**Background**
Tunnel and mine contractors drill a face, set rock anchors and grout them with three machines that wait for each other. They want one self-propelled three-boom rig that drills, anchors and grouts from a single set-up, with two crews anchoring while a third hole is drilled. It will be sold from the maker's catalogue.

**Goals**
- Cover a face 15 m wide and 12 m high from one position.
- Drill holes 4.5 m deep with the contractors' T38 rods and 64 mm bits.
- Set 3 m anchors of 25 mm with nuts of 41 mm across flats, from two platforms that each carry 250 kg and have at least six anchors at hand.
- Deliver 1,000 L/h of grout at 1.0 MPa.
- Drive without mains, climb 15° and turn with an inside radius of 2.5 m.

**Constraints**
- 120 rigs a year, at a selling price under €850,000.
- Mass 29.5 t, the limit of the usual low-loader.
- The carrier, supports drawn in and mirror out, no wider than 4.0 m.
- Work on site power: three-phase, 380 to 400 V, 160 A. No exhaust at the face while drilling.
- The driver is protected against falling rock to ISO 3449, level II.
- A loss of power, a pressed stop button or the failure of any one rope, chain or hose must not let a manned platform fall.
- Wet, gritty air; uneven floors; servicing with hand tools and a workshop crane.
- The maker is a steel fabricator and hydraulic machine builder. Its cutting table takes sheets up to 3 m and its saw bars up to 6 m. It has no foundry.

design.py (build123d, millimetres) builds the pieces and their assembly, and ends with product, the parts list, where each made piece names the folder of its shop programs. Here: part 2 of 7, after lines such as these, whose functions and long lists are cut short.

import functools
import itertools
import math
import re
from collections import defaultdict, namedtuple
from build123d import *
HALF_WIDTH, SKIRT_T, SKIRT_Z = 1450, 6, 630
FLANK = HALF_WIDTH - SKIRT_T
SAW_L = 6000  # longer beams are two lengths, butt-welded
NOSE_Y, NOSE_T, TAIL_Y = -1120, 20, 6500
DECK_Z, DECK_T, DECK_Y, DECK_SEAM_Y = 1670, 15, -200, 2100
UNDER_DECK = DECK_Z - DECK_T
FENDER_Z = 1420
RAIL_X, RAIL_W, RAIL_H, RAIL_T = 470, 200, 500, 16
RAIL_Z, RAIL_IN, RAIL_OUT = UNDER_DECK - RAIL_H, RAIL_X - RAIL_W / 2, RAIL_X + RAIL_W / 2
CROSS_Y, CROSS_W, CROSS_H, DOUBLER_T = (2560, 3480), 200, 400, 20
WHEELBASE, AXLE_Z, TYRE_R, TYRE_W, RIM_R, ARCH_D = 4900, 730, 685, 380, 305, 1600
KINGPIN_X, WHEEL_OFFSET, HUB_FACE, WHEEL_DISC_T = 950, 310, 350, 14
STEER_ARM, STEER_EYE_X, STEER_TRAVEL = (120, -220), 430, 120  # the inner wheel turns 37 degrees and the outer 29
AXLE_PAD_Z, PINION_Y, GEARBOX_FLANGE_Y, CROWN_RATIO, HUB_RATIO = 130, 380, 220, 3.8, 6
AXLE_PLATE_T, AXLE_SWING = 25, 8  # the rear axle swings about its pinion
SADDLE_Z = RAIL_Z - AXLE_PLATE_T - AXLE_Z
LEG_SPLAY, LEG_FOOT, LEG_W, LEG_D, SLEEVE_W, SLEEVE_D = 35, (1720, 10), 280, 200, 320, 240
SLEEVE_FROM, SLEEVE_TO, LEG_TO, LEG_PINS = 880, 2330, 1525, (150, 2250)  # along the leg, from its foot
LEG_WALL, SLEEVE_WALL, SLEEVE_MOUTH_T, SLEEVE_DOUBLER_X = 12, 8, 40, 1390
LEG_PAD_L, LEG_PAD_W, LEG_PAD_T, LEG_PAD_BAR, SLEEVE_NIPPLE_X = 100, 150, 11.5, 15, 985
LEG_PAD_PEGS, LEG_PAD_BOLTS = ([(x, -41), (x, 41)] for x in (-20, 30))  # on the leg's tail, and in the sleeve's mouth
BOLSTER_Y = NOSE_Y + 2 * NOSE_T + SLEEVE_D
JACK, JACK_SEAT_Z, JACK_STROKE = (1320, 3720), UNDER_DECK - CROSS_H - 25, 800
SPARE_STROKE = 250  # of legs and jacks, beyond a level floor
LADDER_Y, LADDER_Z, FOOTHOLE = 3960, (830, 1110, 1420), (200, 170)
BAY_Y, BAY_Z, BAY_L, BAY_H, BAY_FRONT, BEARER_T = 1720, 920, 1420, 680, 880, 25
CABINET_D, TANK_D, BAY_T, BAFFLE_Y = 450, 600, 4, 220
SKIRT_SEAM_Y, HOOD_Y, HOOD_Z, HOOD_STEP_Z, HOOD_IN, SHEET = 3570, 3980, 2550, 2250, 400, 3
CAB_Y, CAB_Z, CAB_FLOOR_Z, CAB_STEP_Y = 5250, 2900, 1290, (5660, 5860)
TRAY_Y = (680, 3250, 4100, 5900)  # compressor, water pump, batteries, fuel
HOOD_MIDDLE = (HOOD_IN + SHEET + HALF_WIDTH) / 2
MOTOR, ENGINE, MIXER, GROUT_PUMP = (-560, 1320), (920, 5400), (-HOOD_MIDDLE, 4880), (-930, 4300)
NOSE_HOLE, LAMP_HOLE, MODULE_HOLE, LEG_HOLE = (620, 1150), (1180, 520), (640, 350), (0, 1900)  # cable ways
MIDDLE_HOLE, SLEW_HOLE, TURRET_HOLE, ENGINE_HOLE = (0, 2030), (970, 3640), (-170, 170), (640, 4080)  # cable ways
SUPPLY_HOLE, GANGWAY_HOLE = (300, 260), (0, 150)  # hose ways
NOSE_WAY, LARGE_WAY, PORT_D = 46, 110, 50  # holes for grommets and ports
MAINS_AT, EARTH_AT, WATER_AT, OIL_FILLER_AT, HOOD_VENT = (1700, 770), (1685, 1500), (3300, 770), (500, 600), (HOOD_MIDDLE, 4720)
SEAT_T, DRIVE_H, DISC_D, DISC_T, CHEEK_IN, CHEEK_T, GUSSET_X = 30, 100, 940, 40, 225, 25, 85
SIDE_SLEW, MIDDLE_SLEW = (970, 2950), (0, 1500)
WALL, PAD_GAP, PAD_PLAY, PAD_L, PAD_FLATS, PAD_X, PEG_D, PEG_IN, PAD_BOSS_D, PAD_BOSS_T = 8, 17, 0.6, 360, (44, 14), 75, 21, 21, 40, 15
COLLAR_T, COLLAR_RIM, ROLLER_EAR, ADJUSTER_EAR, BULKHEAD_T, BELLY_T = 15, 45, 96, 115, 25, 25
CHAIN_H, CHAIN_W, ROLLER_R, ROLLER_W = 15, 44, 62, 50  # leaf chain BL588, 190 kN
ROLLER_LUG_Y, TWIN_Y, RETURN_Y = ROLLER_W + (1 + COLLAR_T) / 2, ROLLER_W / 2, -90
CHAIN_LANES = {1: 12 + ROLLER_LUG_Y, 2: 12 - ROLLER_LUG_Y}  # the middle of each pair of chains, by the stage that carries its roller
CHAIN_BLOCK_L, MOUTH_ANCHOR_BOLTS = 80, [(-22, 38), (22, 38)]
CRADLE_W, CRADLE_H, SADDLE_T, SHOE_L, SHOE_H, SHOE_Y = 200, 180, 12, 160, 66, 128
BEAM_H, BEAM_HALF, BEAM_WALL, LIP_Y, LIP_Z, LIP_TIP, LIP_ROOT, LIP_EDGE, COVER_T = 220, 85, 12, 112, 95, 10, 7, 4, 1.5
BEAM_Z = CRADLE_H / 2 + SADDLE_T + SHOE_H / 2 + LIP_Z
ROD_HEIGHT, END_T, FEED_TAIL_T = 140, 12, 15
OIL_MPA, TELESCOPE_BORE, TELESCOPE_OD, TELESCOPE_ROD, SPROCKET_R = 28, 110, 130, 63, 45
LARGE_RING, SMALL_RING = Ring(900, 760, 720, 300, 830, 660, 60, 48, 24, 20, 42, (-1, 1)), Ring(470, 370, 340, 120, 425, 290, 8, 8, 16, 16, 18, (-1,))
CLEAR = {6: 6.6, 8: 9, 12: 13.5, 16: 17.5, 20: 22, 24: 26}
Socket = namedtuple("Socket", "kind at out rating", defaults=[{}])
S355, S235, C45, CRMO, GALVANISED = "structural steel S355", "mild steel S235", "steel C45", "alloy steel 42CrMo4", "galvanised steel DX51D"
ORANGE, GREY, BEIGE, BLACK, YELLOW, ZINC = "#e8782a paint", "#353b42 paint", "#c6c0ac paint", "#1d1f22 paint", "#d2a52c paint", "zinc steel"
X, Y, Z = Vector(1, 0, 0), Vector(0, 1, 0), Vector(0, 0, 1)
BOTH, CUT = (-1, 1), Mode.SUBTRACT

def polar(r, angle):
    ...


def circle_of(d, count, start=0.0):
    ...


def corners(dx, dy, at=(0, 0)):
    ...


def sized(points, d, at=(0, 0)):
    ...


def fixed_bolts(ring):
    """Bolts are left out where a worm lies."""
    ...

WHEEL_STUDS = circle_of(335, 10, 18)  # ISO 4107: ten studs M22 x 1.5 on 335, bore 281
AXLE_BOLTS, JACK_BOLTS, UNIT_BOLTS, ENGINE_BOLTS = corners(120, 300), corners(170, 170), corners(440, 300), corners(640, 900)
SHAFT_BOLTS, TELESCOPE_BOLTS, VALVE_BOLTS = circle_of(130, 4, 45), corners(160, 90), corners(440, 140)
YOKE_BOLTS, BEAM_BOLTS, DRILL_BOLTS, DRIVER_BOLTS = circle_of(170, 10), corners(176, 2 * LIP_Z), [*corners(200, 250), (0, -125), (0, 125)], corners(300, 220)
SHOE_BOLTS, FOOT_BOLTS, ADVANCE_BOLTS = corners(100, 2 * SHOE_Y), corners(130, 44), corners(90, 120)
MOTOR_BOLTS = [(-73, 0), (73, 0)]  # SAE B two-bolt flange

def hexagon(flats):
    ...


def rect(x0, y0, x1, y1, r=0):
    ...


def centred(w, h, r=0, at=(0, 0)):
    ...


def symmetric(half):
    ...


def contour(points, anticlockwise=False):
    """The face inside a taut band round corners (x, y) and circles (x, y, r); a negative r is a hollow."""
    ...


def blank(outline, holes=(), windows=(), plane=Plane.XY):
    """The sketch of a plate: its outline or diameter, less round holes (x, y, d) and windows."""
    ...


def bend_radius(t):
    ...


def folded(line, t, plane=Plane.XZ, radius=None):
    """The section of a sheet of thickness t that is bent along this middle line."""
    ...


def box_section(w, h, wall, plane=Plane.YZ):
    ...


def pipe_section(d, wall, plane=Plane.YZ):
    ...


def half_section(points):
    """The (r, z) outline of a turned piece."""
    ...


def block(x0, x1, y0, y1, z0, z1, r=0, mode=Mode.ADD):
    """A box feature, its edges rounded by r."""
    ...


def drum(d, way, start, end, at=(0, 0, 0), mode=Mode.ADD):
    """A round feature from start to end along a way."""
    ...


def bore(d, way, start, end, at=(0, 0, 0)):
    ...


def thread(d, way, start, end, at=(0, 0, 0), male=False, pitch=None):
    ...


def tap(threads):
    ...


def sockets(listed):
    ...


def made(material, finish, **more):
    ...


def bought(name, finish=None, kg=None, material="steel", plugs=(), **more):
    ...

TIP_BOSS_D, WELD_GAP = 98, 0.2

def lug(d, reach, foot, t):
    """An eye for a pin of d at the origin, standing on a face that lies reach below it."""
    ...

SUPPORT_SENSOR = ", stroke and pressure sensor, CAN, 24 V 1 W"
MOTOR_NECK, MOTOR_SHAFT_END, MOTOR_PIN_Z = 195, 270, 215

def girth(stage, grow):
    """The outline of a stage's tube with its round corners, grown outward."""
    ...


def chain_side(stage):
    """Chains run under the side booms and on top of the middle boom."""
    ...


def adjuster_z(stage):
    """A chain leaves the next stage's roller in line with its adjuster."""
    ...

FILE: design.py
def collar(stages, k):
    """A ring that stiffens the mouth of stage k, with ears for its own chain roller and for the adjusters of the next stage's chains."""
    stage, side = stages[k], chain_side(stages[k])
    anchor = [(RETURN_Y + y, return_side(stages, k + 1) * (stage.h / 2 - WALL - PAD_GAP / 2 + z), 16) for y, z in MOUTH_ANCHOR_BOLTS if k < len(stages) - 2]
    with BuildPart() as p:
        extrude(blank(girth(stage, COLLAR_RIM), anchor, plane=Plane.YZ), COLLAR_T)
        for n, height in ((k, ROLLER_EAR), (k + 1, ADJUSTER_EAR)):
            if 0 < n < len(stages) - 1:
                y, root, tip = CHAIN_LANES[n], side * (stage.h / 2 + 20), side * (stage.h / 2 + height - 12)
                holes = [(y + flank * TWIN_Y, adjuster_z(stage), CLEAR[20]) for flank in BOTH if n > k]
                extrude(blank([(y - 90, root), (y - 62, tip, 12), (y + 62, tip, 12), (y + 90, root)], holes, plane=Plane.YZ), COLLAR_T)
        extrude(blank(girth(stage, WELD_GAP / 2), plane=Plane.YZ), COLLAR_T, mode=CUT)
    return p.part


def return_side(stages, k):
    return chain_side(stages[k]) * (1 if k == 1 else -1)


def bulkhead(stages, k):
    # Closes a sliding stage's tail. The cylinder is bolted to the first, and passes through the others
    outer = stages[k].h / 2 + PAD_GAP / 2
    holes = [(0, 0, TELESCOPE_OD + 2), *sized(TELESCOPE_BOLTS, 20)] if k == 1 else [(0, 0, TELESCOPE_OD + 12)]
    slots = [centred(CHAIN_W + 4, CHAIN_H + 3, 4, (RETURN_Y, return_side(stages, k) * z)) for z in (outer, outer - 2 * ROLLER_R) if k < len(stages) - 1]
    with BuildPart() as p:
        extrude(blank(girth(stages[k], 13), holes, slots, Plane.YZ), BULKHEAD_T)
    return p.part


# ---- Pieces: what every feed has
def beam_section():
    """An open channel over a closed cell, with four dovetail rails: its outline and its void."""
    def lip(z):
        half = [(BEAM_HALF, LIP_ROOT), (LIP_Y - LIP_EDGE, LIP_TIP), (LIP_Y, LIP_TIP - LIP_EDGE)]
        return [*((y, z - rise) for y, rise in half), *((y, z + rise) for y, rise in reversed(half))]
    inside = BEAM_HALF - BEAM_WALL
    return symmetric([*lip(-LIP_Z), *lip(LIP_Z), (inside, LIP_Z + LIP_ROOT), (inside, -38)]), [p[:2]
            for p in rect(-inside, BEAM_WALL - LIP_Z - LIP_ROOT, inside, -48)]


def beam(span, foot_x, flank_holes=(), part=None):
    start, stop = part or span
    with BuildPart() as p:
        outline, void = beam_section()
        extrude(blank(outline, windows=[void], plane=Plane.YZ.offset(start)), stop - start)
        for (end, way), (y, z) in itertools.product(zip(span, (X, -X)), BEAM_BOLTS):
            bore(8, way, 0, 22, (end, y, z))
            bore(6.8, way, 0, 27, (end, y, z))
        for x, y in ADVANCE_BOLTS:
            bore(12, Z, -BEAM_H / 2, -80, (foot_x + x, y, 0))
        for side, (x, z, d) in itertools.product(BOTH, flank_holes):
            bore(d, Y * side, 70, BEAM_HALF, (x, 0, z))
    return p.part


def rail_cover(length):
    """A stainless strip that slides over a dovetail and takes the shoes' wear."""
    slope, off = (LIP_TIP - LIP_ROOT) / (LIP_Y - LIP_EDGE - BEAM_HALF), COVER_T / 2 + 0.02
    half = [(y, LIP_ROOT + off + slope * (y - BEAM_HALF)) for y in (BEAM_HALF + 14, LIP_Y + off)]
    with BuildPart() as p:
        extrude(folded(half + [(y, -z) for y, z in reversed(half)], COVER_T, Plane.YZ), length / 2, both=True)
    return p.part


SHOE_IN, SHOE_OUT, SHOE_GROOVE, SHOE_FLOOR = 95, 145, 23.6, LIP_Y + COVER_T + 0.2


@made("phosphor bronze", "bronze")
def make_slide_shoe():
    with BuildPart() as p:
        block(-SHOE_L / 2, SHOE_L / 2, SHOE_IN, SHOE_OUT, -SHOE_H / 2, 60 - SHOE_H / 2)
        block(-SHOE_L / 2, SHOE_L / 2, SHOE_IN, SHOE_FLOOR, -SHOE_GROOVE / 2, SHOE_GROOVE / 2, mode=CUT)
        for x, y in SHOE_BOLTS[1::2]:
            bore(12, Z, 0, 22, (x, y, -SHOE_H / 2))
            bore(10.2, Z, 0, 28, (x, y, -SHOE_H / 2))
    return p.part


@made(S355, ORANGE)
def make_saddle():
    with BuildPart() as p:
        extrude(blank(centred(SHOE_L + 20, 300, 15), sized(SHOE_BOLTS, CLEAR[12])), SADDLE_T)
    return p.part


@made(S355, ORANGE)
def make_saddle_rib():
    with BuildPart() as p:
        extrude(blank([(CRADLE_W / 2, -50), (146, 70), (146, CRADLE_H / 2), (CRADLE_W / 2, CRADLE_H / 2)], plane=Plane.YZ), 6, both=True)
    return p.part


def cradle(span, pin_x):
    with BuildPart() as p:
        extrude(box_section(CRADLE_W, CRADLE_H, 8, Plane.YZ.offset(span[0])), span[1] - span[0])
        bore(50, Y, -CRADLE_W, CRADLE_W, (pin_x, 0, 0))
    return p.part


ADVANCE_FOOT_Z = BEAM_Z - LIP_Z - LIP_ROOT - END_T


@made(S355, ORANGE)
def make_advance_foot():
    with BuildPart() as p:
        extrude(blank(centred(130, 160, 10), sized(ADVANCE_BOLTS, CLEAR[12])), END_T)
    return p.part


@made(S355, ORANGE)
def make_advance_lug():
    return lug(50, ADVANCE_FOOT_Z, 120, 20)


# ---- Pieces: the carrier's frame
TAIL_T, TRAY_BOLTS = 15, corners(2 * RAIL_X, 400)


def frame_beam(start, end):
    with BuildPart() as p:
        extrude(box_section(RAIL_W, RAIL_H, RAIL_T, Plane.XZ.offset(-start)), end - start, dir=Y)
        for y, (_, dy) in itertools.product(TRAY_Y, TRAY_BOLTS[:2]):
            bore(16, Z, 0, RAIL_T, (0, y + dy, -RAIL_H / 2))
        bore(8, X, -RAIL_W / 2, RAIL_W / 2, (0, EARTH_AT[0], EARTH_AT[1] - RAIL_Z - RAIL_H / 2))
    return p.part


@made(S355, GREY)
def make_frame_beam():
    return frame_beam(BOLSTER_Y, BOLSTER_Y + SAW_L)


@made(S355, GREY)
def make_frame_tail():
    return frame_beam(BOLSTER_Y + SAW_L, TAIL_Y - TAIL_T)


@made(S355, GREY)
def make_cross_beam():
    with BuildPart() as p:
        extrude(box_section(CROSS_W, CROSS_H, 12), FLANK - RAIL_OUT - DOUBLER_T)
    return p.part


@made(S355, GREY)
def make_frame_doubler():
    # Spreads a cross beam's moment over the frame beam's wall
    with BuildPart() as p:
        extrude(blank(rect(-160, RAIL_Z + 2 * RAIL_T, 160, UNDER_DECK, 20), plane=Plane.YZ), DOUBLER_T)
    return p.part


@made(S355, GREY)
def make_diaphragm():
    with BuildPart() as p:
        extrude(blank(rect(-RAIL_IN, 40, RAIL_IN, RAIL_H), [(0, 260, 220)], plane=Plane.XZ), 10, both=True)
    return p.part


def leg_point(along):
    return LEG_FOOT[0] - along * math.sin(math.radians(LEG_SPLAY)), LEG_FOOT[1] + along * math.cos(math.radians(LEG_SPLAY))


MOTOR_WINDOW, PEAK = rect(-350, 1000, 350, 1630, 40), [(890, 1470), (540, 2025)]
NOSE_HOLES = symmetric([(*leg_point(LEG_PINS[1]), 50), (*NOSE_HOLE, NOSE_WAY)])
LOCKER_HALF, LOCKER_D, LOCKER_Z = 480, 350, (1650, 2030)
LOCKER_BOLTS, LAMP_BOLTS = corners(2 * LOCKER_HALF + 50, 240, (0, 1820)), [(-35, 0), (35, 0)]
NOSE_LAMP, MARKER_LAMP, DECK_LAMP, TOW_EYE = (600, 740), (790, 1350), (1370, 520), (470, 940)
HEADLAMP, CAMERA = (1000, 910), (250, 810)  # under the tail plate, where the driver looks, and under the nose plate


@made(S355, GREY)
def make_nose_plate():
    with BuildPart() as p:
        holes = NOSE_HOLES + sized(LOCKER_BOLTS, 8)
        extrude(blank(symmetric([(400, 800), (880, 860), (FLANK, 920), (FLANK, FENDER_Z), *PEAK]), holes, [MOTOR_WINDOW], Plane.XZ), NOSE_T / 2, both=True)
    return p.part


@made(S355, GREY)
def make_bolster_plate():
    with BuildPart() as p:
        extrude(blank(symmetric([(400, 860), (1250, 920), *PEAK]), [*NOSE_HOLES, (*LEG_HOLE, NOSE_WAY)], [MOTOR_WINDOW], Plane.XZ), NOSE_T / 2, both=True)
    return p.part


SLEEVE_BORE = SLEEVE_D - 2 * SLEEVE_WALL, SLEEVE_W - 2 * SLEEVE_WALL
MOUTH_PAD_X, TAIL_PAD_X = SLEEVE_FROM - SLEEVE_MOUTH_T + LEG_PAD_L / 2, LEG_TO - LEG_PAD_L / 2


def tube_faces(x, depth, width):
    """A place on each of the four faces of a leg or sleeve, its z pointing outward."""
    return [Rot(90 * k, 0, 0) * Pos(x, 0, size / 2) for k, size in enumerate((width, depth) * 2)]


@made(S355, GREY)
def make_leg_sleeve():
    """Seamless tube, so that no bead stands in the pads' way."""
    with BuildPart() as p:
        extrude(box_section(SLEEVE_D, SLEEVE_W, SLEEVE_WALL, Plane.YZ.offset(SLEEVE_FROM)), SLEEVE_TO - SLEEVE_FROM)
        bore(50, Y, -SLEEVE_D, SLEEVE_D, (LEG_PINS[1], 0, 0))
        with Locations(*tube_faces(MOUTH_PAD_X, SLEEVE_D, SLEEVE_W)):
            for x, y in LEG_PAD_BOLTS:
                bore(CLEAR[16], Z, -SLEEVE_WALL, 0, (x, y, 0))
        bore(8, Z, -SLEEVE_W, SLEEVE_W, (SLEEVE_NIPPLE_X, 0, 0))
    return p.part


@made(S355, GREY)
def make_sleeve_mouth():
    """As wide inside as the sleeve, so that the leg comes out once the mouth pads are drawn. Its deep side takes the leg's load."""
    with BuildPart() as p:
        outline = rect(-SLEEVE_D / 2 - 20, -SLEEVE_W / 2 - 50, SLEEVE_D / 2 + 20, SLEEVE_W / 2 + 20, 25)
        extrude(blank(outline, windows=[centred(*SLEEVE_BORE, SLEEVE_WALL)], plane=Plane.YZ), SLEEVE_MOUTH_T)
    return p.part

@made("phosphor bronze", "bronze")
def make_leg_pad():
    # Four are pegged on the leg's tail, and four in the sleeve's mouth. The raw tubes stray by up to 2.2 a side, so leg and sleeve are measured after welding
    # and each pad is faced, 9 to 14 thick, to leave 0.5 of play
    with BuildPart() as p:
        extrude(blank(centred(LEG_PAD_L, LEG_PAD_W), sized(LEG_PAD_PEGS, PEG_D) + sized(LEG_PAD_BOLTS, 16.5)), LEG_PAD_T)
    return p.part


@made(S355, GREY)
def make_leg():
    with BuildPart() as p:
        extrude(box_section(LEG_D, LEG_W, LEG_WALL, Plane.YZ.offset(-LEG_W)), LEG_TO + LEG_W)
        split(bisect_by=Plane((0, 0, 0), z_dir=Vector(math.cos(math.radians(LEG_SPLAY)), 0, -math.sin(math.radians(LEG_SPLAY)))))
        bore(50, Y, -LEG_D, LEG_D, (LEG_PINS[0], 0, 0))
        with Locations(*tube_faces(TAIL_PAD_X, LEG_D, LEG_W)):
            for x, y in LEG_PAD_PEGS:
                bore(PEG_D + 0.5, Z, -LEG_WALL, 0, (x, y, 0))
    return p.part


@made(S355, GREY)
def make_leg_guide():
    # Stiffens the leg's end behind its pads, and stays 5 clear of the sleeve
    with BuildPart() as p:
        extrude(blank(centred(LEG_D + 14, LEG_W + 14, 25), windows=[centred(160, 230, 20)], plane=Plane.YZ), 25)
    return p.part


@made(S355, GREY)
def make_leg_foot():
    with BuildPart() as p:
        extrude(folded(symmetric([(265, 35), (195, 5)]), 10), 125, both=True)
    return p.part


def deck_plate(x0, y0, x1, y1, holes=()):
    with BuildPart() as p:
        extrude(blank(rect(x0, y0, x1, y1), holes), DECK_T)
    return p.part


HOOD_FOOT_BOLTS = [(x, HOOD_Y - 25) for x in (HOOD_MIDDLE - 330, HOOD_MIDDLE, HOOD_MIDDLE + 330)]


@made(S355, GREY)
def make_front_deck():
    return deck_plate(-RAIL_X, BOLSTER_Y, RAIL_X, DECK_SEAM_Y, [(*MIDDLE_SLEW, LARGE_RING.bore), *sized([MIDDLE_HOLE, SUPPLY_HOLE], LARGE_WAY)])


@made(S355, GREY)
def make_middle_deck():
    return deck_plate(-RAIL_X, 0, RAIL_X, (TAIL_Y - DECK_SEAM_Y) / 2, [(*GANGWAY_HOLE, 160)])


@made(S355, GREY)
def make_front_wing():
    return deck_plate(RAIL_X, DECK_Y, FLANK, CROSS_Y[0] - 200,
                      [*sized([(y, x) for x, y in LAMP_BOLTS], CLEAR[8], DECK_LAMP), *sized([LAMP_HOLE, MODULE_HOLE], LARGE_WAY)])


@made(S355, GREY)
def make_turret_wing():
    return deck_plate(RAIL_X, CROSS_Y[0] - 200, FLANK, CAB_Y,
                      [(*SIDE_SLEW, LARGE_RING.bore), (*JACK, 156), (*SLEW_HOLE, LARGE_WAY), (*ENGINE_HOLE, LARGE_WAY), *sized(HOOD_FOOT_BOLTS, 8)])


@made(S355, GREY)
def make_engine_wing():
    # A second one is the canopy under the cab's roof
    return deck_plate(RAIL_X, CAB_Y, FLANK, TAIL_Y - 25)


@made(S355, ORANGE)
def make_slew_seat():
    """Faced flat within 0.1 and tapped once the frame is welded."""
    with BuildPart() as p:
        extrude(blank(LARGE_RING.flange + 20, [(0, 0, 640), *sized(fixed_bolts(LARGE_RING), LARGE_RING.fixed_bolt)]), SEAT_T)
    return p.part


FENDER_SLOPE = math.degrees(math.atan2(DECK_Z - FENDER_Z, DECK_Y - NOSE_Y))


@made(S235, "#8f9094 paint")
def make_fender():
    run = (DECK_Y - NOSE_Y - NOSE_T - 3) / math.cos(math.radians(FENDER_SLOPE))
    with BuildPart() as p:
        extrude(blank([(RAIL_OUT + 2, -3), (FLANK, -3), (FLANK, -run), (950, -run), (950, SLEEVE_D + 40 - run), (RAIL_OUT + 2, SLEEVE_D + 40 - run)]), -SKIRT_T)
    return p.part


def skirt(outline, holes=(), windows=(), t=SKIRT_T):
    with BuildPart() as p:
        extrude(blank(outline, holes, windows, Plane.YZ), t)
    return p.part


@made(S235, GREY)
def make_front_skirt():
    return skirt([(NOSE_Y, 920), (-700, 860), (700, SKIRT_Z), (BAY_FRONT, SKIRT_Z), (BAY_FRONT, DECK_Z), (DECK_Y, DECK_Z), (NOSE_Y, FENDER_Z)],
                 [(0, AXLE_Z, ARCH_D)])


def bay_skirt(holes=(), windows=()):
    return skirt(rect(BAY_FRONT, SKIRT_Z, SKIRT_SEAM_Y, DECK_Z), holes,
                 [rect(BAY_Y - BAY_L / 2 - 30, BAY_Z - 2, BAY_Y + BAY_L / 2 + 25, BAY_Z + BAY_H + 15, 6), *windows])


@made(S235, GREY)
def make_middle_skirt():
    return bay_skirt(*openings(SKIRT_HATCH, [SKIRT_HATCH_AT], 8))


INLET_BOLTS = corners(104, 104)


@made(S235, GREY)
def make_service_skirt():
    # The left side takes the site's power and water
    return bay_skirt([(*MAINS_AT, 96), *sized(INLET_BOLTS, 6, MAINS_AT), (*WATER_AT, PORT_D)])


SILL = [(CAB_STEP_Y[0], DECK_Z), (CAB_STEP_Y[1], CAB_FLOOR_Z), (TAIL_Y, CAB_FLOOR_Z)]
HOOD_SIDE_BOLTS, COWL_BOLTS = [(y, DECK_Z - 32) for y in (4080, 4600, 5150)], [(5400, DECK_Z - 32), (6000, CAB_FLOOR_Z - 32), (6380, CAB_FLOOR_Z - 32)]


@made(S235, GREY)
def make_rear_skirt():
    steps = [centred(*FOOTHOLE, 15, (LADDER_Y, z)) for z in LADDER_Z] + [centred(300, 170, 15, (6120, 930))]
    return skirt([(SKIRT_SEAM_Y, SKIRT_Z), (SKIRT_SEAM_Y, DECK_Z), *SILL, (TAIL_Y, 740), (5500, 740), (4300, SKIRT_Z)],
                 [(WHEELBASE, AXLE_Z, ARCH_D), *sized(HOOD_SIDE_BOLTS + COWL_BOLTS, CLEAR[8])], steps)


@made(S235, GREY)
def make_ladder_tread():
    with BuildPart() as p:
        extrude(blank(centred(80, FOOTHOLE[0] - 10, at=(-40, 0)), [(-40, y, 25) for y in (-60, 0, 60)]), -10)
    return p.part


TAIL_BOLTS = [(x, CAB_FLOOR_Z - 32) for x in (600, 1100)]


@made(S355, GREY)
def make_tail_plate():
    with BuildPart() as p:
        extrude(blank(symmetric([(FLANK, 900), (FLANK, CAB_FLOOR_Z), (RAIL_OUT, CAB_FLOOR_Z), (RAIL_OUT, UNDER_DECK)]),
                      [*sized(symmetric(TAIL_BOLTS), 8), (0, 1540, 160)], plane=Plane.XZ), TAIL_T / 2, both=True)
    return p.part


BAY_D, BOX_H = 500, BAY_H - BEARER_T
BAY_BEARERS = corners(240, 1200)
BAY_BOLTS = [(FLANK - BAY_D / 2 + x + dx, y) for x, y in BAY_BEARERS for _, dx in VALVE_BOLTS[:2]]
COOLER_AT = (FLANK - BAY_D / 2, 310)  # under the left bay's floor


@made(S235, GREY)
def make_bay_floor():
    # Floor and front wall of a side bay
    with BuildPart() as p:
        extrude(folded([(BAY_FRONT + 30 - BAY_Y, UNDER_DECK), (BAY_FRONT + 30 - BAY_Y, BAY_Z - 4), (CROSS_Y[0] - BAY_Y, BAY_Z - 4),
                        (CROSS_Y[0] - BAY_Y, UNDER_DECK - CROSS_H)], 8, Plane.YZ.offset(FLANK - BAY_D)), BAY_D, dir=X)
        for x, y, d in sized(BAY_BOLTS, CLEAR[12]) + sized([(y, x) for x, y in UNIT_BOLTS], CLEAR[12], COOLER_AT):
            bore(d, Z, BAY_Z - 8, BAY_Z, (x, y, 0))
    return p.part


MOTOR_FEET, MOTOR_FOOT_Z = corners(457, 368), MOTOR[1] - 280  # IEC frame 280 S


@made(S355, GREY)
def make_motor_bed():
    with BuildPart() as p:
        extrude(folded(symmetric([(RAIL_IN - 5, RAIL_Z + 160), (RAIL_IN - 5, MOTOR_FOOT_Z - 5)]), 10), 250, both=True)
        for x, y in MOTOR_FEET:
            bore(CLEAR[20], Z, MOTOR_FOOT_Z - 10, MOTOR_FOOT_Z, (x, y, 0))
    return p.part


@made(S355, GREY)
def make_gearbox_plate():
    with BuildPart() as p:
        extrude(blank(centred(2 * RAIL_X + 100, 420, 20), sized(UNIT_BOLTS, 20)), 25)
    return p.part


@made(S355, GREY)
def make_axle_pedestal():
    with BuildPart() as p:
        extrude(box_section(140, 220, 12, Plane.XY), SADDLE_Z - AXLE_PAD_Z)
    return p.part


@made(S355, GREY)
def make_axle_plate():
    with BuildPart() as p:
        extrude(blank(centred(190, 370, 20), sized(AXLE_BOLTS, 20)), AXLE_PLATE_T)
    return p.part


@made(S355, GREY)
def make_jack_seat():
    with BuildPart() as p:
        extrude(blank(rect(-150, CROSS_Y[1] - JACK[1] - 60, FLANK - JACK[0] - 2, 130, 10), [(0, 0, 156), *sized(JACK_BOLTS, 20)]), 25)
    return p.part


@made(S355, GREY)
def make_jack_gusset():
    with BuildPart() as p:
        extrude(blank(rect(CROSS_Y[1] + CROSS_W / 2 - JACK[1], 25, 120, 25 + CROSS_H), plane=Plane.YZ), 6, both=True)
    return p.part


@made(S355, GREY)
def make_belly_tray():
    with BuildPart() as p:
        extrude(blank(centred(2 * RAIL_X + 100, 500, 20), sized(TRAY_BOLTS, CLEAR[16]) + sized(UNIT_BOLTS, CLEAR[12])), 12)
    return p.part


@made(S235, GREY)
def make_boom_rest():
    with BuildPart() as p:
        extrude(folded(symmetric([(130, 0), (130, 165)]), 6, Plane.YZ), 230, both=True)
    return p.part


@bought("polyurethane pad 460 x 220 x 20", "#d2a52c plastic", 2.4, "TPU")
def make_rest_pad():
    with BuildPart() as p:
        extrude(blank(centred(460, 220, 10)), 20)
    return p.part


@made(S355, GREY)
def make_tow_eye():
    return lug(45, 60, 120, 25)


@made(S235, YELLOW)
def make_lamp_bracket():
    with BuildPart() as p:
        extrude(blank([(-190, 0), (-180, -220, 10), (180, -220, 10), (190, 0)], sized(LAMP_BOLTS, CLEAR[8], (0, -180))), 8)
    return p.part


@made(S235, GREY)
def make_lamp_tab():
    with BuildPart() as p:
        extrude(folded([(SHEET / 2, 110), (SHEET / 2, SHEET / 2), (70, SHEET / 2)], SHEET, Plane.YZ), 60, both=True)
        for x, _ in LAMP_BOLTS:
            bore(CLEAR[8], Z, 0, SHEET, (x, 40, 0))
    return p.part


LAMP_THREADS = [thread(8, Z, 0, 20, (x, y, 0)) for x, y in LAMP_BOLTS]
LAMP_SOCKETS, SIGNAL_SOCKETS = [Socket("Deutsch 2", (0, 41, 70), Y)], [Socket("Deutsch 2", (0, 15, 111), Z)]


@bought("LED work lamp 24 V 48 W", "#e4e6e4 paint", 1.4, "aluminium", LAMP_SOCKETS, threads=LAMP_THREADS)
def make_work_lamp():
    with BuildPart() as p:
        block(-50, 50, -20, 20, 0, 30)
        block(-80, 80, -45, 35, 22, 150, 12)
        block(-66, 66, -45, -41, 36, 136, mode=CUT)
        sockets(LAMP_SOCKETS)
        tap(LAMP_THREADS)
    return p.part


CAMERA_SOCKETS = [Socket("M12 5", (0, 36, 50), Y)]


@bought("reversing camera, 130 degrees, 24 V 3 W, IP69K", BLACK, 0.45, "aluminium", CAMERA_SOCKETS, threads=LAMP_THREADS)
def make_camera():
    with BuildPart() as p:
        block(-50, 50, -20, 20, 0, 24)
        block(-26, 26, -35, 30, 20, 76, 6)
        drum(30, -Y, 30, 42, (0, 0, 50))
        sockets(CAMERA_SOCKETS)
        tap(LAMP_THREADS)
    return p.part


@bought("three-chamber signal lamp 24 V 10 W", YELLOW, 1.2, "PC", SIGNAL_SOCKETS, threads=LAMP_THREADS)
def make_signal_lamp():
    with BuildPart() as p:
        block(-175, 175, -35, 35, 0, 105, 6)
        for x in (-112, 0, 112):
            drum(76, -Y, 35, 42, (x, 0, 55))
        sockets(SIGNAL_SOCKETS)
        tap(LAMP_THREADS)
    return p.part


# ---- Pieces: running gear
AXLE = "steering drive axle 25 t with differential, planetary hubs, spring brakes and steering cylinder 100/60, on pads or in a pendulum saddle"
STEER_LINK = KINGPIN_X + STEER_ARM[0] - STEER_EYE_X
SHAFT_THREADS = [thread(12, -Y, 0, 20, (x, 0, z)) for x, z in SHAFT_BOLTS]


@bought(AXLE, BLACK, 600)
def make_axle_housing():
    with BuildPart() as p:
        block(-800, 800, -100, 100, -100, 105, 25)
        drum(400, Y, -130, 150)
        drum(220, Y, 0, PINION_Y - 70)
        drum(130, X, -260, 260, (0, STEER_ARM[1], 0))
        block(-120, 120, STEER_ARM[1], 0, -50, 50)
        drum(200, -Y, 100, 300)
        drum(160, -Y, 300, 370)  # the second trunnion; the pinion's neck is the first
        for side in BOTH:
            extrude(blank(centred(190, 370, 20, (side * RAIL_X, 0)), sized(AXLE_BOLTS, CLEAR[20], (side * RAIL_X, 0)), plane=Plane.XY.offset(AXLE_PAD_Z)), -26)
            block(side * 775 - 25, side * 775 + 25, -70, 70, -175, 175)
            for z in (-175, 130):
                extrude(blank([(side * 790, 0, 40), (side * KINGPIN_X, 0, 58)], [(side * KINGPIN_X, 0, 60.1)], plane=Plane.XY.offset(z)), 45)
        bore(60.1, X, -260, 260, (0, STEER_ARM[1], 0))
        bore(100, X, -STEER_TRAVEL - 30, STEER_TRAVEL + 30, (0, STEER_ARM[1], 0))
        bore(60.1, Y, 0, PINION_Y)
        bore(32.1, X, -800, 800)
        bore(240, X, -60.1, 60.1)
        bore(90.2, Y, 199.9, 230.1)
    return p.part


@bought(AXLE, BLACK, 170)
def make_axle_saddle():
    # Carries the rear axle by its trunnions. The axle's pads meet its two stops
    tilt = math.radians(AXLE_SWING)
    stop = [(x, AXLE_PAD_Z / math.cos(tilt) + x * math.tan(tilt)) for x in (440, 500)]
    with BuildPart() as p:
        holes = [hole for side in BOTH for hole in sized(AXLE_BOLTS, CLEAR[20], (side * RAIL_X, 0))]
        extrude(blank(symmetric([(260, -370), (RAIL_X + 75, -165, 20), (RAIL_X + 75, 165, 20), (260, 220)]), holes, [centred(400, 360, 60, (0, -75))],
                      Plane.XY.offset(SADDLE_Z)), -26)
        for y, d in ((150.1, 220), (-360.1, 160)):
            extrude(blank([(0, 0, d / 2 + 45), (250, SADDLE_Z - 10), (-250, SADDLE_Z - 10)], [(0, 0, d + 0.1)], plane=Plane.XZ.offset(-y)), -60)
        for side in BOTH:
            extrude(blank([(side * x, z) for x, z in (*stop, (500, SADDLE_Z - 10), (440, SADDLE_Z - 10))], plane=Plane.XZ), 50, both=True)
    return p.part


@bought(AXLE, "steel", 8, threads=SHAFT_THREADS)
def make_axle_pinion():
    with BuildPart() as p:
        drum(160, -Y, 0, 20)
        drum(60, -Y, 0, PINION_Y - 70)
        drum(90, -Y, PINION_Y - 230, PINION_Y - 200)
        tap(SHAFT_THREADS)
    return p.part


@bought(AXLE, "steel", 35)
def make_half_shafts():
    # Crown wheel, differential and both half shafts, out to the joints on the kingpins
    with BuildPart() as p:
        drum(32, X, -KINGPIN_X, KINGPIN_X)
        drum(130, X, -60, 60)
        drum(230, X, 30.5, 60)
        for side in BOTH:
            add(Solid.make_sphere(30).moved(Pos(side * KINGPIN_X, 0, 0) * Rot(0, 0, 90)))
    return p.part


@bought(AXLE, "chrome", 22)
def make_steering_ram():
    with BuildPart() as p:
        drum(60, X, -STEER_EYE_X - 25, STEER_EYE_X + 25)
        drum(99.9, X, -30, 30)
        for side in BOTH:
            steering_stud((side * STEER_EYE_X, 0, 0))
    return p.part


def steering_stud(at):
    drum(44, Z, 0, 35, at)
    drum(30, Z, 35, 70, at)
    drum(44, Z, 70, 78, at)


@bought(AXLE, BLACK, 6)
def make_track_rod():
    with BuildPart() as p:
        extrude(blank([(0, 0, 27), (STEER_LINK, 0, 27)], [(0, 0, 30.1), (STEER_LINK, 0, 30.1)], plane=Plane.XY.offset(35.1)), 34.8)
    return p.part


@bought(AXLE, BLACK, 85)
def make_steering_knuckle():
    with BuildPart() as p:
        drum(60, Z, -175, 175)
        drum(120, Z, -129.9, 129.9)
        block(0, 80, -55, 55, -110, 110)
        drum(250, X, 75, 200)
        drum(120, X, 200, 380)
        drum(150, X, 350, 380)
        for side in BOTH:  # an arm fore and aft, so that one knuckle serves either end
            extrude(blank([(0, 0, 50), (STEER_ARM[0], side * STEER_ARM[1], 28)], plane=Plane.XY.offset(22)), -85)
            steering_stud((STEER_ARM[0], side * STEER_ARM[1], 0))
        block(-80, 31, -95, 95, -31, 31, mode=CUT)
        bore(32.2, X, 0, 380)
    return p.part


STUD_THREADS = [thread(22, X, HUB_FACE, HUB_FACE + 46, (0, y, z), male=True, pitch=1.5) for y, z in WHEEL_STUDS]


@bought(AXLE, BLACK, 150, threads=STUD_THREADS)
def make_wheel_hub():
    with BuildPart() as p:
        drum(275, X, 200.2, 480)
        fillet(p.edges().sort_by(Axis.X)[-1], 25)
        drum(390, X, HUB_FACE - 25, HUB_FACE)
        drum(280.8, X, HUB_FACE, HUB_FACE + WHEEL_DISC_T)
        bore(120.1, X, 200, 380)
        bore(150.2, X, 349.9, 380.1)
        drum(32, X, 30.5, 390)  # sun shaft
        tap(STUD_THREADS)
    return p.part


WHEEL = "wheel 10.00-24 with tyre 14.00-24, 28 ply"


@bought(WHEEL, "#23282d paint", 85)
def make_wheel_rim():
    half, disc = 140, HUB_FACE - WHEEL_OFFSET
    with BuildPart() as p:
        revolve(half_section([(140.5, disc), (RIM_R - 14, disc), (RIM_R - 14, -half - 12), (RIM_R + 40, -half - 12), (RIM_R + 40, -half), (RIM_R, -half),
                              (RIM_R, half), (RIM_R + 40, half),
                              (RIM_R + 40, half + 12), (RIM_R - 14, half + 12), (RIM_R - 14, disc + WHEEL_DISC_T), (140.5, disc + WHEEL_DISC_T)]), Axis.Z)
        for x, y in WHEEL_STUDS:
            bore(26, Z, disc, disc + WHEEL_DISC_T, (x, y, 0))
    return p.part


@bought(WHEEL, "black rubber", 165, "rubber NR")
def make_tyre():
    half, lugs = TYRE_W / 2, 22
    with BuildPart() as p:
        revolve(half_section([(RIM_R, -140), (RIM_R + 42, -140), (490, 120 - half, 120), (TYRE_R - 50, 68 - half, 50), (TYRE_R - 50, half - 68, 50),
                              (490, half - 120, 120), (RIM_R + 42, 140), (RIM_R, 140)]), Axis.Z)
        grooves = [Solid.extrude(Plane.XZ.offset(30) * contour([(TYRE_R + 5, side * 15), (TYRE_R + 5, side * 200), (TYRE_R - 110, side * 200),
                (TYRE_R - 32, side * 130), (TYRE_R - 26, side * 15)]), Y * 60)
                   .rotate(Axis.Z, 360 * (k + side / 4) / lugs) for side in BOTH for k in range(lugs)]
        add(grooves, mode=CUT)
    return p.part


@bought("wheel nut M22 x 1.5 with pressure plate, DIN 74361-H", ZINC, 0.15, threads=[thread(22, Z, 0, 27, pitch=1.5)])
def make_wheel_nut():
    with BuildPart() as p:
        extrude(blank(hexagon(32), [(0, 0, 22)]), 27)
        extrude(blank(46, [(0, 0, 22)]), 7)
    return p.part


GEARBOX = "transfer gearbox 3.8:1 with hydrostatic travel motor 160 cm3, 400 bar"


@bought(GEARBOX, BLACK, 260)
def make_transfer_gearbox():
    top = RAIL_Z - 25 - AXLE_Z
    with BuildPart() as p:
        extrude(blank(centred(510, 370, 20), sized(UNIT_BOLTS, CLEAR[20]), plane=Plane.XY.offset(top)), -25)
        block(-170, 170, -140, 140, -170, top - 5, 50)
        drum(220, Y, 100, 480, (0, 0, 220))
        bore(60.1, Y, -140, 140)
        bore(90.2, Y, -20.1, 20.1)
    return p.part


OUTPUT_THREADS = [thread(12, Y * side, GEARBOX_FLANGE_Y, GEARBOX_FLANGE_Y - 20, (x, 0, z)) for side in BOTH for x, z in SHAFT_BOLTS]


@bought(GEARBOX, "steel", 18, threads=OUTPUT_THREADS)
def make_gearbox_output():
    with BuildPart() as p:
        drum(60, Y, -GEARBOX_FLANGE_Y, GEARBOX_FLANGE_Y)
        drum(90, Y, -20, 20)
        for side in BOTH:
            drum(160, Y * side, GEARBOX_FLANGE_Y - 20, GEARBOX_FLANGE_Y)
        tap(OUTPUT_THREADS)
    return p.part


SHAFT_L = WHEELBASE / 2 - PINION_Y - GEARBOX_FLANGE_Y


@bought("propeller shaft with two universal joints, 6 kN m", BLACK, 45)
def make_propeller_shaft():
    with BuildPart() as p:
        drum(80, Y, 0, SHAFT_L)
        for y, way in ((0, Y), (SHAFT_L, -Y)):
            drum(160, way, 0, 12, (0, y, 0))
            for across in (X, Z):
                drum(50, across, -65, 65, Y * y + way * 110)
            for x, z in SHAFT_BOLTS:
                bore(CLEAR[12], way, 0, 12, (x, y, z))
    return p.part


JACK_RAM = f"hydraulic jack cylinder 125/90 x {JACK_STROKE} with flange, foot and lock valve" + SUPPORT_SENSOR
JACK_SOCKETS = [Socket("M12 5", (-121, 0, 1100), -X)]


@bought(JACK_RAM, GREY, 76, plugs=JACK_SOCKETS)
def make_jack_barrel():
    with BuildPart() as p:
        drum(150, Z, SKIRT_Z + 10, 1820)
        block(-115, -60, -35, 35, 1050, 1150)  # lock valve and sensor
        sockets(JACK_SOCKETS)
        extrude(blank(centred(220, 220, 20), sized(JACK_BOLTS, CLEAR[20]), plane=Plane.XY.offset(JACK_SEAT_Z)), -25)
        bore(125, Z, 1100 - SPARE_STROKE, 1160 - SPARE_STROKE + JACK_STROKE)
        bore(90.1, Z, SKIRT_Z, 1100)
    return p.part


@bought(JACK_RAM, "chrome", 70)
def make_jack_rod():
    with BuildPart() as p:
        revolve(half_section([(0, 0), (140, 0), (140, 18), (60, 45), (60, 85), (45, 85), (45, 1100), (62.45, 1100), (62.45, 1160), (0, 1160)]), Axis.Z)
    return p.part


# ---- Pieces: power, air, water and grout
UNIT_THREADS = [thread(12, Z, 0, 25, (x, y, 0)) for x, y in UNIT_BOLTS]
MOTOR_THREADS = [thread(20, Z, -280, -230, (x, y, 0)) for x, y in MOTOR_FEET]
POWER_RATING = {"amps": 200, "mm2": 70}
MOTOR_SOCKETS, BATTERY_SOCKETS = [Socket("heavy-duty", (0, 480, 235), Y, POWER_RATING)], [Socket("SB50", (0, -206, 200), -Y),
        Socket("SB175", (170, -206, 200), -Y)]
INLET_SOCKETS, ENGINE_SOCKETS = [Socket("heavy-duty", (-14, 0, 0), -X, POWER_RATING)], [Socket("SB175", (-150, -646, 185), -Y),
        Socket("M12 8", (-200, -646, 290), -Y)]


@bought("electric motor 75 kW 380 V with two axial piston pumps, their relief valves and pressure filters", "#2b3036 paint", 680,
        plugs=MOTOR_SOCKETS, threads=MOTOR_THREADS)
def make_pump_motor():
    with BuildPart() as p:
        revolve(contour([(0, -870), (140, -870), (150, -890), (190, -890), (288, -740), (288, -480), (255, -480), (255, 260), (275, 260), (275, 290),
                         (150, 480), (110, 480), (110, 900), (0, 900)]), Axis.Y)
        for turn in range(0, 180, 30):  # the fan's guard
            add(Solid.make_box(300, 14, 10, Plane((-150, -884, -5))).rotate(Axis.Y, turn))
        block(-270, 270, -225, 225, -280, -200)
        block(-70, 70, 250, 474, 120, 285)  # terminal box
        sockets(MOTOR_SOCKETS)
        tap(MOTOR_THREADS)
    return p.part


def tray_unit_base():
    block(-250, 250, -180, 180, 0, 30)
    tap(UNIT_THREADS)


@bought("screw compressor 7 kW, 8 bar, hydraulically driven, with receiver", "#4a6f96 paint", 150, threads=UNIT_THREADS)
def make_compressor():
    with BuildPart() as p:
        tray_unit_base()
        block(-240, 20, -170, 170, 28, 400, 25)
        drum(260, Y, -230, 230, (170, 0, 158))
    return p.part


@bought("flushing water pump 11 kW, 20 bar, hydraulically driven", "#4a6f96 paint", 95, threads=UNIT_THREADS)
def make_water_pump():
    with BuildPart() as p:
        tray_unit_base()
        drum(220, X, -300, 120, (0, 0, 136))
        drum(140, X, 120, 320, (0, 0, 136))
        drum(60, Z, 136, 320, (-220, 0, 0))
    return p.part


@bought("plate oil cooler 30 kW, cooled by the flushing water, with thermostatic bypass and 10 micron return filter", "#4a6f96 paint", 45, threads=UNIT_THREADS)
def make_oil_cooler():
    with BuildPart() as p:
        tray_unit_base()
        block(-240, 240, -170, 0, 28, 220, 15)
        drum(150, X, -200, 200, (0, 90, 100))
    return p.part


@bought("battery box, two lead batteries 12 V 120 Ah, with isolator, 30 A fuse and 300 A starter fuse", "black plastic", 80, "PP", BATTERY_SOCKETS,
        threads=UNIT_THREADS)
def make_battery_box():
    with BuildPart() as p:
        tray_unit_base()
        block(-270, 270, -200, 200, 28, 280, 12)
        sockets(BATTERY_SOCKETS)
    return p.part


@bought("fuel tank 200 L, filled", BLACK, 230, threads=UNIT_THREADS)
def make_fuel_tank():
    with BuildPart() as p:
        tray_unit_base()
        block(-340, 340, -380, 380, 28, 440, 50)
        neck = Vector(0, *polar(1, 20))
        drum(70, neck, 0, 170, (0, 360, 330))
        drum(90, neck, 170, 200, (0, 360, 330))  # filler cap, behind a hole in the tail plate
    return p.part


@bought("water-cooled diesel engine 129 kW at 2200 rpm, with starter, alternator, radiator, pumps and rubber mounts", "#50565c paint", 880,
        plugs=ENGINE_SOCKETS)
def make_diesel_engine():
    with BuildPart() as p:
        for y in {y for _, y in ENGINE_BOLTS}:
            extrude(blank(centred(720, 120, 15, (0, y)), sized(ENGINE_BOLTS, CLEAR[16])), 20)
        block(-210, 210, -500, 500, 10, 560, 30)  # sump and block
        block(-140, 140, -470, 470, 540, 740, 25)  # head
        drum(460, -Y, 470, 640, (0, 0, 280))  # flywheel housing
        drum(240, -Y, 640, 1050, (0, 0, 280))  # pumps
        drum(200, Y, -400, 100, (270, 0, 560))  # air cleaner
        drum(170, Y, -300, 350, (-260, 0, 560))  # silencer
        stack = Vector(HOOD_VENT) - Vector(ENGINE)
        drum(80, Y, stack.Y, -300, (-260, 0, 590))
        block(-310, stack.X + 55, stack.Y - 48, stack.Y + 48, 540, 640, 6)
        drum(80, Z, 600, HOOD_Z - DECK_Z - 10, stack)  # tail pipe, through the hood's roof
        sockets(ENGINE_SOCKETS)
        drum(500, Y, 480, 720, (0, 0, 420))  # fan shroud
        block(-400, 400, 720, 900, 30, 780, 10)  # radiator
    return p.part


@made(S355, GREY)
def make_mounting_pad():
    with BuildPart() as p:
        extrude(blank(centred(80, 80, 10), [(0, 0, 16)]), 25)
    return p.part


BEARER_PLATE, BEARER_PLATE_HOLE = (320, 80), -115


@made(S355, GREY)
def make_bearer_plate():
    # Under the cab's floor and outer posts. On the drill feed, one lifts the return sheave into a plane of its own
    with BuildPart() as p:
        extrude(blank(centred(*BEARER_PLATE), [(BEARER_PLATE_HOLE, 0, 30)]), BEARER_T)
    return p.part


@bought("grout hose pump 1.2 MPa, 1200 L/h, hydraulically driven", "#4a6f96 paint", 160)
def make_grout_pump():
    with BuildPart() as p:
        extrude(blank(centred(520, 380, 15), sized(UNIT_BOLTS, CLEAR[16])), 20)
        drum(440, Y, -90, 90, (0, 0, 235))
        drum(160, -Y, 90, 230, (0, 0, 235))
        for z in (95, 375):
            drum(60, X, 0, 310, (0, 0, z))
    return p.part


MIXER_D, MIXER_H, MIXER_BOLTS, MIXER_LID_BOLTS, CHUTE_OFF = 500, 430, corners(480, 480), circle_of(550, 4, 45), HOOD_VENT[1] - MIXER[1]
CHUTE, MIXER_HUB_L, WASH_OUT_Z, MIXER_COCK, MIXER_WATER = (300, 150), 240, 32, (-195, 30), (-100, 170)


@made(S235, GREY)
def make_mixer_base():
    with BuildPart() as p:
        extrude(blank(centred(560, 560, 20), sized(MIXER_BOLTS, CLEAR[16])), 20)
    return p.part


@made(S235, GREY)
def make_mixer_drum():
    with BuildPart() as p:
        extrude(pipe_section(MIXER_D, 6, Plane.XY), MIXER_H - 15)
        bore(25, X, 0, MIXER_D, (0, 0, 20))
        bore(50, -X, 0, MIXER_D, (0, 0, WASH_OUT_Z))
    return p.part

@made(S235, GREY)
def make_mixer_lid():
    # A grate under the chute lets cement in, and keeps hands out
    grate = [centred(36, 120, 8, (x, CHUTE_OFF + 8)) for x in range(-115, 116, 46)]
    with BuildPart() as p:
        extrude(blank(MIXER_D + 100, [(0, 0, 114), (*MIXER_WATER, 32), *sized(MOTOR_BOLTS, 12), *sized(MIXER_LID_BOLTS, CLEAR[12])], grate), 15)
    return p.part


@made(S235, GREY)
def make_mixer_chute():
    # Reaches up to the hood's roof, and is as wide as a sack
    with BuildPart() as p:
        extrude(box_section(*CHUTE, 5, Plane.XY), HOOD_Z - DECK_Z - MIXER_H - 50)
    return p.part


@made(S235, GREY)
def make_mixer_rim():
    with BuildPart() as p:
        extrude(blank(MIXER_D + 100, [(0, 0, MIXER_D - 20), *sized(MIXER_LID_BOLTS, 12)]), 15)
    return p.part


@made(S355, ZINC)
def make_mixer_hub():
    with BuildPart() as p:
        extrude(pipe_section(48.3, 8, Plane.XY), MIXER_HUB_L)
        bore(10, X, -25, 25, (0, 0, MOTOR_PIN_Z - MOTOR_NECK - 2))
    return p.part


@made(S235, ZINC)
def make_mixer_paddle():
    with BuildPart() as p:
        extrude(blank(symmetric([(24.25, 0), (24.25, -180), (205, -160, 20), (205, -5, 20)]), symmetric([(135, -82, 75)]), plane=Plane.XZ), 5, both=True)
    return p.part


def bay_shell(depth, t, back_holes, windows=()):
    """The top, back and bottom of a box that fills a side bay; x = 0 is its outer face."""
    with BuildPart() as p:
        extrude(folded([(0, t / 2), (t / 2 - depth, t / 2), (t / 2 - depth, BOX_H - t / 2), (0, BOX_H - t / 2)], t), BAY_L / 2, both=True)
        for y, z, d in back_holes:
            bore(d, X, -depth, t - depth, (0, y, z))
        for window in windows:
            extrude(blank(window, plane=Plane.YZ.offset(-depth)), t, mode=CUT)
    return p.part


@made(S355, ORANGE)
def make_oil_tank_shell():  # two suction ports and the return
    return bay_shell(TANK_D, BAY_T, [(-500, 100, 50), (-300, 100, 50), (500, 450, 50)])


MANHOLE_AT, MANHOLE_D, DRAIN_AT = (0, 330), 280, (-560, 32)


@made(S235, ORANGE)
def make_oil_tank_face():
    # Face and both ends, folded as one and welded into the shell
    r, back = bend_radius(BAY_T), BAY_T - TANK_D
    with BuildPart() as p:
        extrude(folded([(x, y) for y, x in symmetric([((BAY_L - BAY_T) / 2, x) for x in (back, -BAY_T / 2)])], BAY_T, Plane.XY.offset(BAY_T)), BOX_H - 2 * BAY_T, dir=Z)
        for z, up in ((BAY_T, 1), (BOX_H - BAY_T, -1)):
            extrude(blank([(back, z), (back + r, z), (back + 0.3 * r, z + up * 0.3 * r), (back, z + up * r)], plane=Plane.XZ), BAY_L, both=True, mode=CUT)
        for y, z, d in ((*OIL_FILLER_AT, 50), (*MANHOLE_AT, MANHOLE_D), (*DRAIN_AT, PORT_D)):
            bore(d, X, -BAY_T, 0, (0, y, z))
    return p.part


@bought("tank cleaning cover 280, with weld-on ring, NBR gasket and eight screws", ZINC, 8.8)
def make_cleaning_cover():
    with BuildPart() as p:
        drum(MANHOLE_D + 80, X, 0, 20)
        for y, z in circle_of(MANHOLE_D + 40, 8, 22.5):
            extrude(blank(hexagon(13), plane=Plane((20, y, z), Y, X)), 5)
        bore(MANHOLE_D, X, 0, 14)
    return p.part


@bought("side-mount filler breather with strainer and dipstick, weld-on", BLACK, 1.1)
def make_oil_filler():
    with BuildPart() as p:
        block(0, 110, -34, 34, -34, 34, 6)
        drum(52, Z, 0, 60, (75, 0, 0))
        drum(77, Z, 60, 100, (75, 0, 0))
        bore(50, X, 0, 100)
    return p.part


@bought("cam-lock port 2 inch with sealing cap, weld-on", ZINC, 0.9)
def make_capped_port():  # water inlet, tank drain and the mixer's wash-out
    with BuildPart() as p:
        drum(PORT_D - WELD_GAP, X, -6, 45)
        drum(76, X, 45, 100)
        for side in BOTH:
            block(50, 120, side * 42 - 6, side * 42 + 6, -8, 8)
        bore(42, X, -6, 90)
    return p.part


@bought("mains inlet 400 V 160 A, 3P+E, IP67", "#c0281e plastic", 1.2, "PA6", INLET_SOCKETS)
def make_mains_inlet():  # IEC 60309-1
    with BuildPart() as p:
        extrude(blank(centred(130, 130, 10), sized(INLET_BOLTS, CLEAR[6]), plane=Plane.YZ), 6)
        drum(90, X, 0, 98)
        bore(81.5, X, 25, 98)
        sockets(INLET_SOCKETS)
    return p.part


CONTROLLER_AT, CONTROLLER_BOLTS = (350, 360), corners(560, 360)
CABINET_DOOR, CABINET_DOORS = (660, 640), [(side * 335, BOX_H / 2) for side in BOTH]
CABINET_LOCK, STOP_BUTTON_AT, ISOLATOR_AT, PUSH_BUTTONS = (255, 60), (-70, -70), (230, 170), [(-190, -70), (80, -70)]  # from the middle of a door
SEAL_GAP, CABINET_HINGE, CABINET_HINGE_Z, LEAF_BOLTS = 2, (9, CABINET_DOOR[0] / 2 + 10), (-220, 220), [(-19, -20), (-19, 20)]
HINGE_BOLTS = symmetric([(CABINET_DOORS[1][0] + CABINET_HINGE[1] - y, BOX_H / 2 + at + z) for at in CABINET_HINGE_Z for y, z in LEAF_BOLTS])


@made(S235, ORANGE)
def make_cabinet_shell():
    return bay_shell(CABINET_D, BAY_T, sized(CONTROLLER_BOLTS, CLEAR[8], CONTROLLER_AT), [centred(480, 300, 20, CONTROLLER_AT)])


@made(S235, ORANGE)
def make_cabinet_end():
    """Two more stand staggered in the oil tank, as its baffles."""
    r = bend_radius(BAY_T)
    with BuildPart() as p:
        outline = [(0, BAY_T), (0, BOX_H - BAY_T), *((BAY_T + r - CABINET_D, z, r) for z in (BOX_H - BAY_T - r, BAY_T + r))]
        extrude(blank(outline, plane=Plane.XZ), BAY_T / 2, both=True)
    return p.part


def panel_bolts(w, h):
    return corners(w - 30, h - 30)


HOOD_DOOR, HOOD_DOORS, HATCH, HATCH_AT = (560, 520), [(4320, 1970), (4900, 1970)], (760, 620), (3300, 2290)
SKIRT_HATCH, SKIRT_HATCH_AT = (660, 860), (3030, 1150)
PULL, HATCH_PULLS, SKIRT_PULLS, LOCKER_PULLS = (100, 30), [(0, -210), (0, 210)], symmetric([(215, -120)]), symmetric([(280, LOCKER_Z[1] - 60)])


def openings(size, spots, d=CLEAR[8]):
    """The bolt holes and the windows that lie behind panels of this size."""
    return [hole for at in spots for hole in sized(panel_bolts(*size), d, at)], [centred(size[0] - 64, size[1] - 64, 20, at) for at in spots]


def panel(size, holes=(), windows=()):
    return skirt(centred(*size, 10), [*sized(panel_bolts(*size), CLEAR[8]), *holes], windows, SHEET)


@made(S235, ORANGE)
def make_cabinet_face():
    return skirt(rect(-BAY_L / 2, 0, BAY_L / 2, BOX_H), sized(HINGE_BOLTS, CLEAR[8]),
                 [centred(CABINET_DOOR[0] - 56, CABINET_DOOR[1] - 56, 20, at) for at in CABINET_DOORS], SHEET)


@made(S235, ORANGE)
def make_instrument_door():
    holes = sized([STOP_BUTTON_AT, CABINET_LOCK, *PUSH_BUTTONS], PANEL_HOLE)
    return skirt(centred(*CABINET_DOOR, 10), holes, [centred(190, 150, 8, (-120, 110)), centred(80, 110, 8, (110, 110))], SHEET)


METER_SOCKETS = [Socket("M12 8", (-56, -190, 110), -X)]


@bought("instrument panel with display, power meter and two sealed push buttons, CAN, 24 V 4 W", "black plastic", 1.2, "ABS", METER_SOCKETS)
def make_instrument_panel():
    with BuildPart() as p:
        extrude(blank(centred(380, 170, 10, (-35, 110)), plane=Plane.YZ), -4)
        block(-45, -4, -220, 150, 30, 190, 3)
        for y, z in PUSH_BUTTONS:
            block(-30, 0, y - 18, y + 18, z - 18, z + 18)
            block(-30, -10, y - 12, y + 12, z, 40)
            drum(22, X, 0, 12, (0, y, z))
        sockets(METER_SOCKETS)
    return p.part


@made(S235, ORANGE)
def make_cabinet_door():
    return skirt(centred(*CABINET_DOOR, 10), sized([(-CABINET_LOCK[0], CABINET_LOCK[1]), ISOLATOR_AT], PANEL_HOLE), t=SHEET)


@bought("self-adhesive EPDM foam seal 12 x 3", "black rubber", 0.015, "foam")
def make_door_seal():
    w, h = CABINET_DOOR
    return skirt(centred(w - 20, h - 20, 30), windows=[centred(w - 44, h - 44, 18)], t=-3)


HINGE = "butt hinge 60 x 65, one leaf to bolt and one to weld"


@bought(HINGE, ORANGE, 0.11)
def make_bolted_leaf():
    with BuildPart() as p:
        extrude(blank(rect(-30, -30, 0, 30), sized(LEAF_BOLTS, CLEAR[8]), plane=Plane.YZ.offset(-CABINET_HINGE[0])), 4)
        drum(16, Z, -30, 30)
        bore(16.4, Z, -15.1, 15.1)
        drum(8, Z, -30, 30)
    return p.part


@bought(HINGE, ORANGE, 0.06)
def make_welded_leaf():
    with BuildPart() as p:
        drum(16, Z, -15, 15)
        block(SEAL_GAP + SHEET - CABINET_HINGE[0], 0, 0, 35, -15, 15)
        bore(8.1, Z, -15, 15)
    return p.part


@bought("stepped tongue with inside T handle for quarter-turn lock, 8 mm square", ZINC, 0.2)
def make_lock_tongue():
    # By its handle the driver pulls the cab's door shut, latches it, and lets himself out
    with BuildPart() as p:
        block(-10, 10, -58, 12, -13.1, -10.1)
        extrude(blank(symmetric([(10, -10.1), (4, -2 * SHEET - SEAL_GAP - 0.1)]), plane=Plane.XZ.offset(40)), 18)
        drum(28, Z, -50, -13.1)
        block(-36, 36, -9, 9, -50, -38, 3)
        bore(19, Z, -50, -13.1)
        block(-4.05, 4.05, -4.05, 4.05, -14, -10, mode=CUT)
    return p.part


@bought("door-coupling rotary handle for the main breaker, padlockable, sealed", "#8a1f18 plastic", 0.12, "PA6", threads=[thread(22, Z, 0, -12, male=True, pitch=1.5)])
def make_isolator_handle():
    with BuildPart() as p:
        extrude(blank(centred(70, 100, 8)), 10)
        drum(56, Z, 10, 22)
        block(-8, 8, -45, 45, 18, 42, 4)
        drum(22, Z, -12, 0)
        drum(18, Z, -26, 0)
        block(-10, 10, -4.2, 4.2, -26, -14, mode=CUT)
    return p.part


CONTROLLER_THREADS = [thread(8, X, 0, 20, (0, y, z)) for y, z in CONTROLLER_BOLTS]
OUTLETS = ["M12 8"] * 4 + ["Deutsch 2"] * 6 + ["M12 8"]  # one for each trunk and lamp, and the engine
CONTROLLER_SOCKETS = [*(Socket(kind, (-10, 40 * k - 200, -100), -X) for k, kind in enumerate(OUTLETS)), Socket("SB50", (-10, -40, 100), -X),
                      Socket("M12 8", (-10, -150, 10), -X), Socket("M12 4", (90, -266, -60), -Y), Socket("M12 8", (90, -266, 60), -Y),
                      Socket("heavy-duty", (-10, 160, 85), -X, POWER_RATING), Socket("heavy-duty", (-10, -150, 95), -X, POWER_RATING),
                      *(Socket("M12 5", (-10, y, -55), -X) for y in (-200, -140, 140, 200))]  # jacks, camera
CONTROL_UNIT = ("control unit 24 V on its plate: CAN controller, two-channel safety relay, fuses, 160 A breaker with door shaft, earth-leakage and phase relays, "
                "motor starter, radio receiver, and mains supply and battery charger of 25 A behind a 6 A breaker")


@bought(CONTROL_UNIT, "#2b3036 paint", 46, plugs=CONTROLLER_SOCKETS, threads=CONTROLLER_THREADS)
def make_control_unit():
    y, z = (door + handle - own for door, handle, own in zip(CABINET_DOORS[1], ISOLATOR_AT, CONTROLLER_AT))
    with BuildPart() as p:
        block(0, 20, -300, 300, -200, 200)
        block(20, 160, -260, 260, -160, 170, 8)
        block(150, CABINET_D - 11, y - 4, y + 4, z - 4, z + 4)  # the breaker's shaft
        sockets(CONTROLLER_SOCKETS)
        tap(CONTROLLER_THREADS)
    return p.part


# ---- Pieces: hoods and cab
HOOD_END, HOOD_W, HOOD_LAP = CAB_Y - 5, HALF_WIDTH - HOOD_IN - SHEET, 55
HOOD_LINE = [(HOOD_Y, HOOD_STEP_Z), (HOOD_Y + 130, HOOD_Z), (HOOD_END, HOOD_Z)]


def vents(y0, z0, columns, rows, pitch=(140, 55)):
    return [centred(80, 26, 0, (y0 + i * pitch[0], z0 + k * pitch[1])) for i in range(columns) for k in range(rows)]


@made(S235, ORANGE)
def make_hood_side():
    holes, windows = openings(HOOD_DOOR, HOOD_DOORS)
    windows += [*vents(4200, 2320, 3, 4, (135, 55)), centred(80, 135, 12, (4605, 2402.5)), *vents(4740, 2320, 4, 4, (135, 55))]  # a hand hold among the vents
    return skirt([(HOOD_Y, DECK_Z - HOOD_LAP), *HOOD_LINE, (HOOD_END, DECK_Z - HOOD_LAP)], holes + sized(HOOD_SIDE_BOLTS, CLEAR[8]), windows, SHEET)


@made(S235, ORANGE)
def make_hood_door():
    return panel(HOOD_DOOR, windows=[centred(190, 50, 12, (0, z)) for z in (-90, 100)])


@made(S235, ORANGE)
def make_hood_inner_side():
    return skirt([(HOOD_Y, DECK_Z), *HOOD_LINE, (HOOD_END, DECK_Z)], [(4500, DECK_Z + 130, 160)], t=SHEET)


@made(S235, ORANGE)
def make_hood_roof():
    line = [(HOOD_Y - 50, DECK_Z + SHEET / 2), (HOOD_Y + 4, DECK_Z + SHEET / 2), (HOOD_Y + 4, HOOD_STEP_Z), (HOOD_Y + 132, HOOD_Z - 4), (HOOD_END, HOOD_Z - 4)]
    with BuildPart() as p:
        extrude(folded(line, SHEET, Plane.YZ.offset(HOOD_IN + SHEET)), HOOD_W, dir=X)
        for x, y in HOOD_FOOT_BOLTS:
            bore(CLEAR[8], Z, DECK_Z, DECK_Z + SHEET, (x, y, 0))
        # For the tail pipe on the left and the mixer's chute on the right
        extrude(blank(centred(CHUTE[0] + 10, CHUTE[1] + 10, 15, HOOD_VENT), plane=Plane.XY.offset(HOOD_Z)), -10, mode=CUT)
    return p.part


LAPPED_SILL = [(TAIL_Y + 6, CAB_FLOOR_Z - HOOD_LAP), (CAB_STEP_Y[1] - 20, CAB_FLOOR_Z - HOOD_LAP), (CAB_STEP_Y[0] - 20, DECK_Z - HOOD_LAP),
               (CAB_Y, DECK_Z - HOOD_LAP)]


@made(S235, ORANGE)
def make_cowl_side():
    # The side and the grille at the tail, folded as one; the bend is relieved for the corners of skirt and roof
    r, low, corner = bend_radius(SHEET), CAB_FLOOR_Z - HOOD_LAP, (HALF_WIDTH + SHEET / 2, TAIL_Y + SHEET / 2)
    with BuildPart() as p:
        extrude(folded([(corner[0], CAB_Y), corner, (HOOD_IN + SHEET, corner[1])], SHEET, Plane.XY.offset(low)), HOOD_Z - low, dir=Z)
        for window in ([*LAPPED_SILL[1:], (CAB_Y, low)], *vents(5450, 2100, 7, 5)):
            extrude(blank(window, plane=Plane.YZ.offset(HALF_WIDTH)), SHEET, mode=CUT)
        for z in range(1780, 2450, 80):
            extrude(blank(centred(760, 45, 0, (ENGINE[0], z)), plane=Plane.XZ.offset(-TAIL_Y)), -SHEET, mode=CUT)
        for span in ((low, CAB_FLOOR_Z + 5), (HOOD_Z - 10, HOOD_Z)):
            block(HALF_WIDTH - r, HALF_WIDTH + SHEET, TAIL_Y - r, TAIL_Y + SHEET, *span, mode=CUT)
        for y, z in COWL_BOLTS:
            bore(CLEAR[8], X, 0, SHEET, (HALF_WIDTH, y, z))
        for x, z in TAIL_BOLTS:
            bore(CLEAR[8], Y, 0, SHEET, (x, TAIL_Y, z))
    return p.part
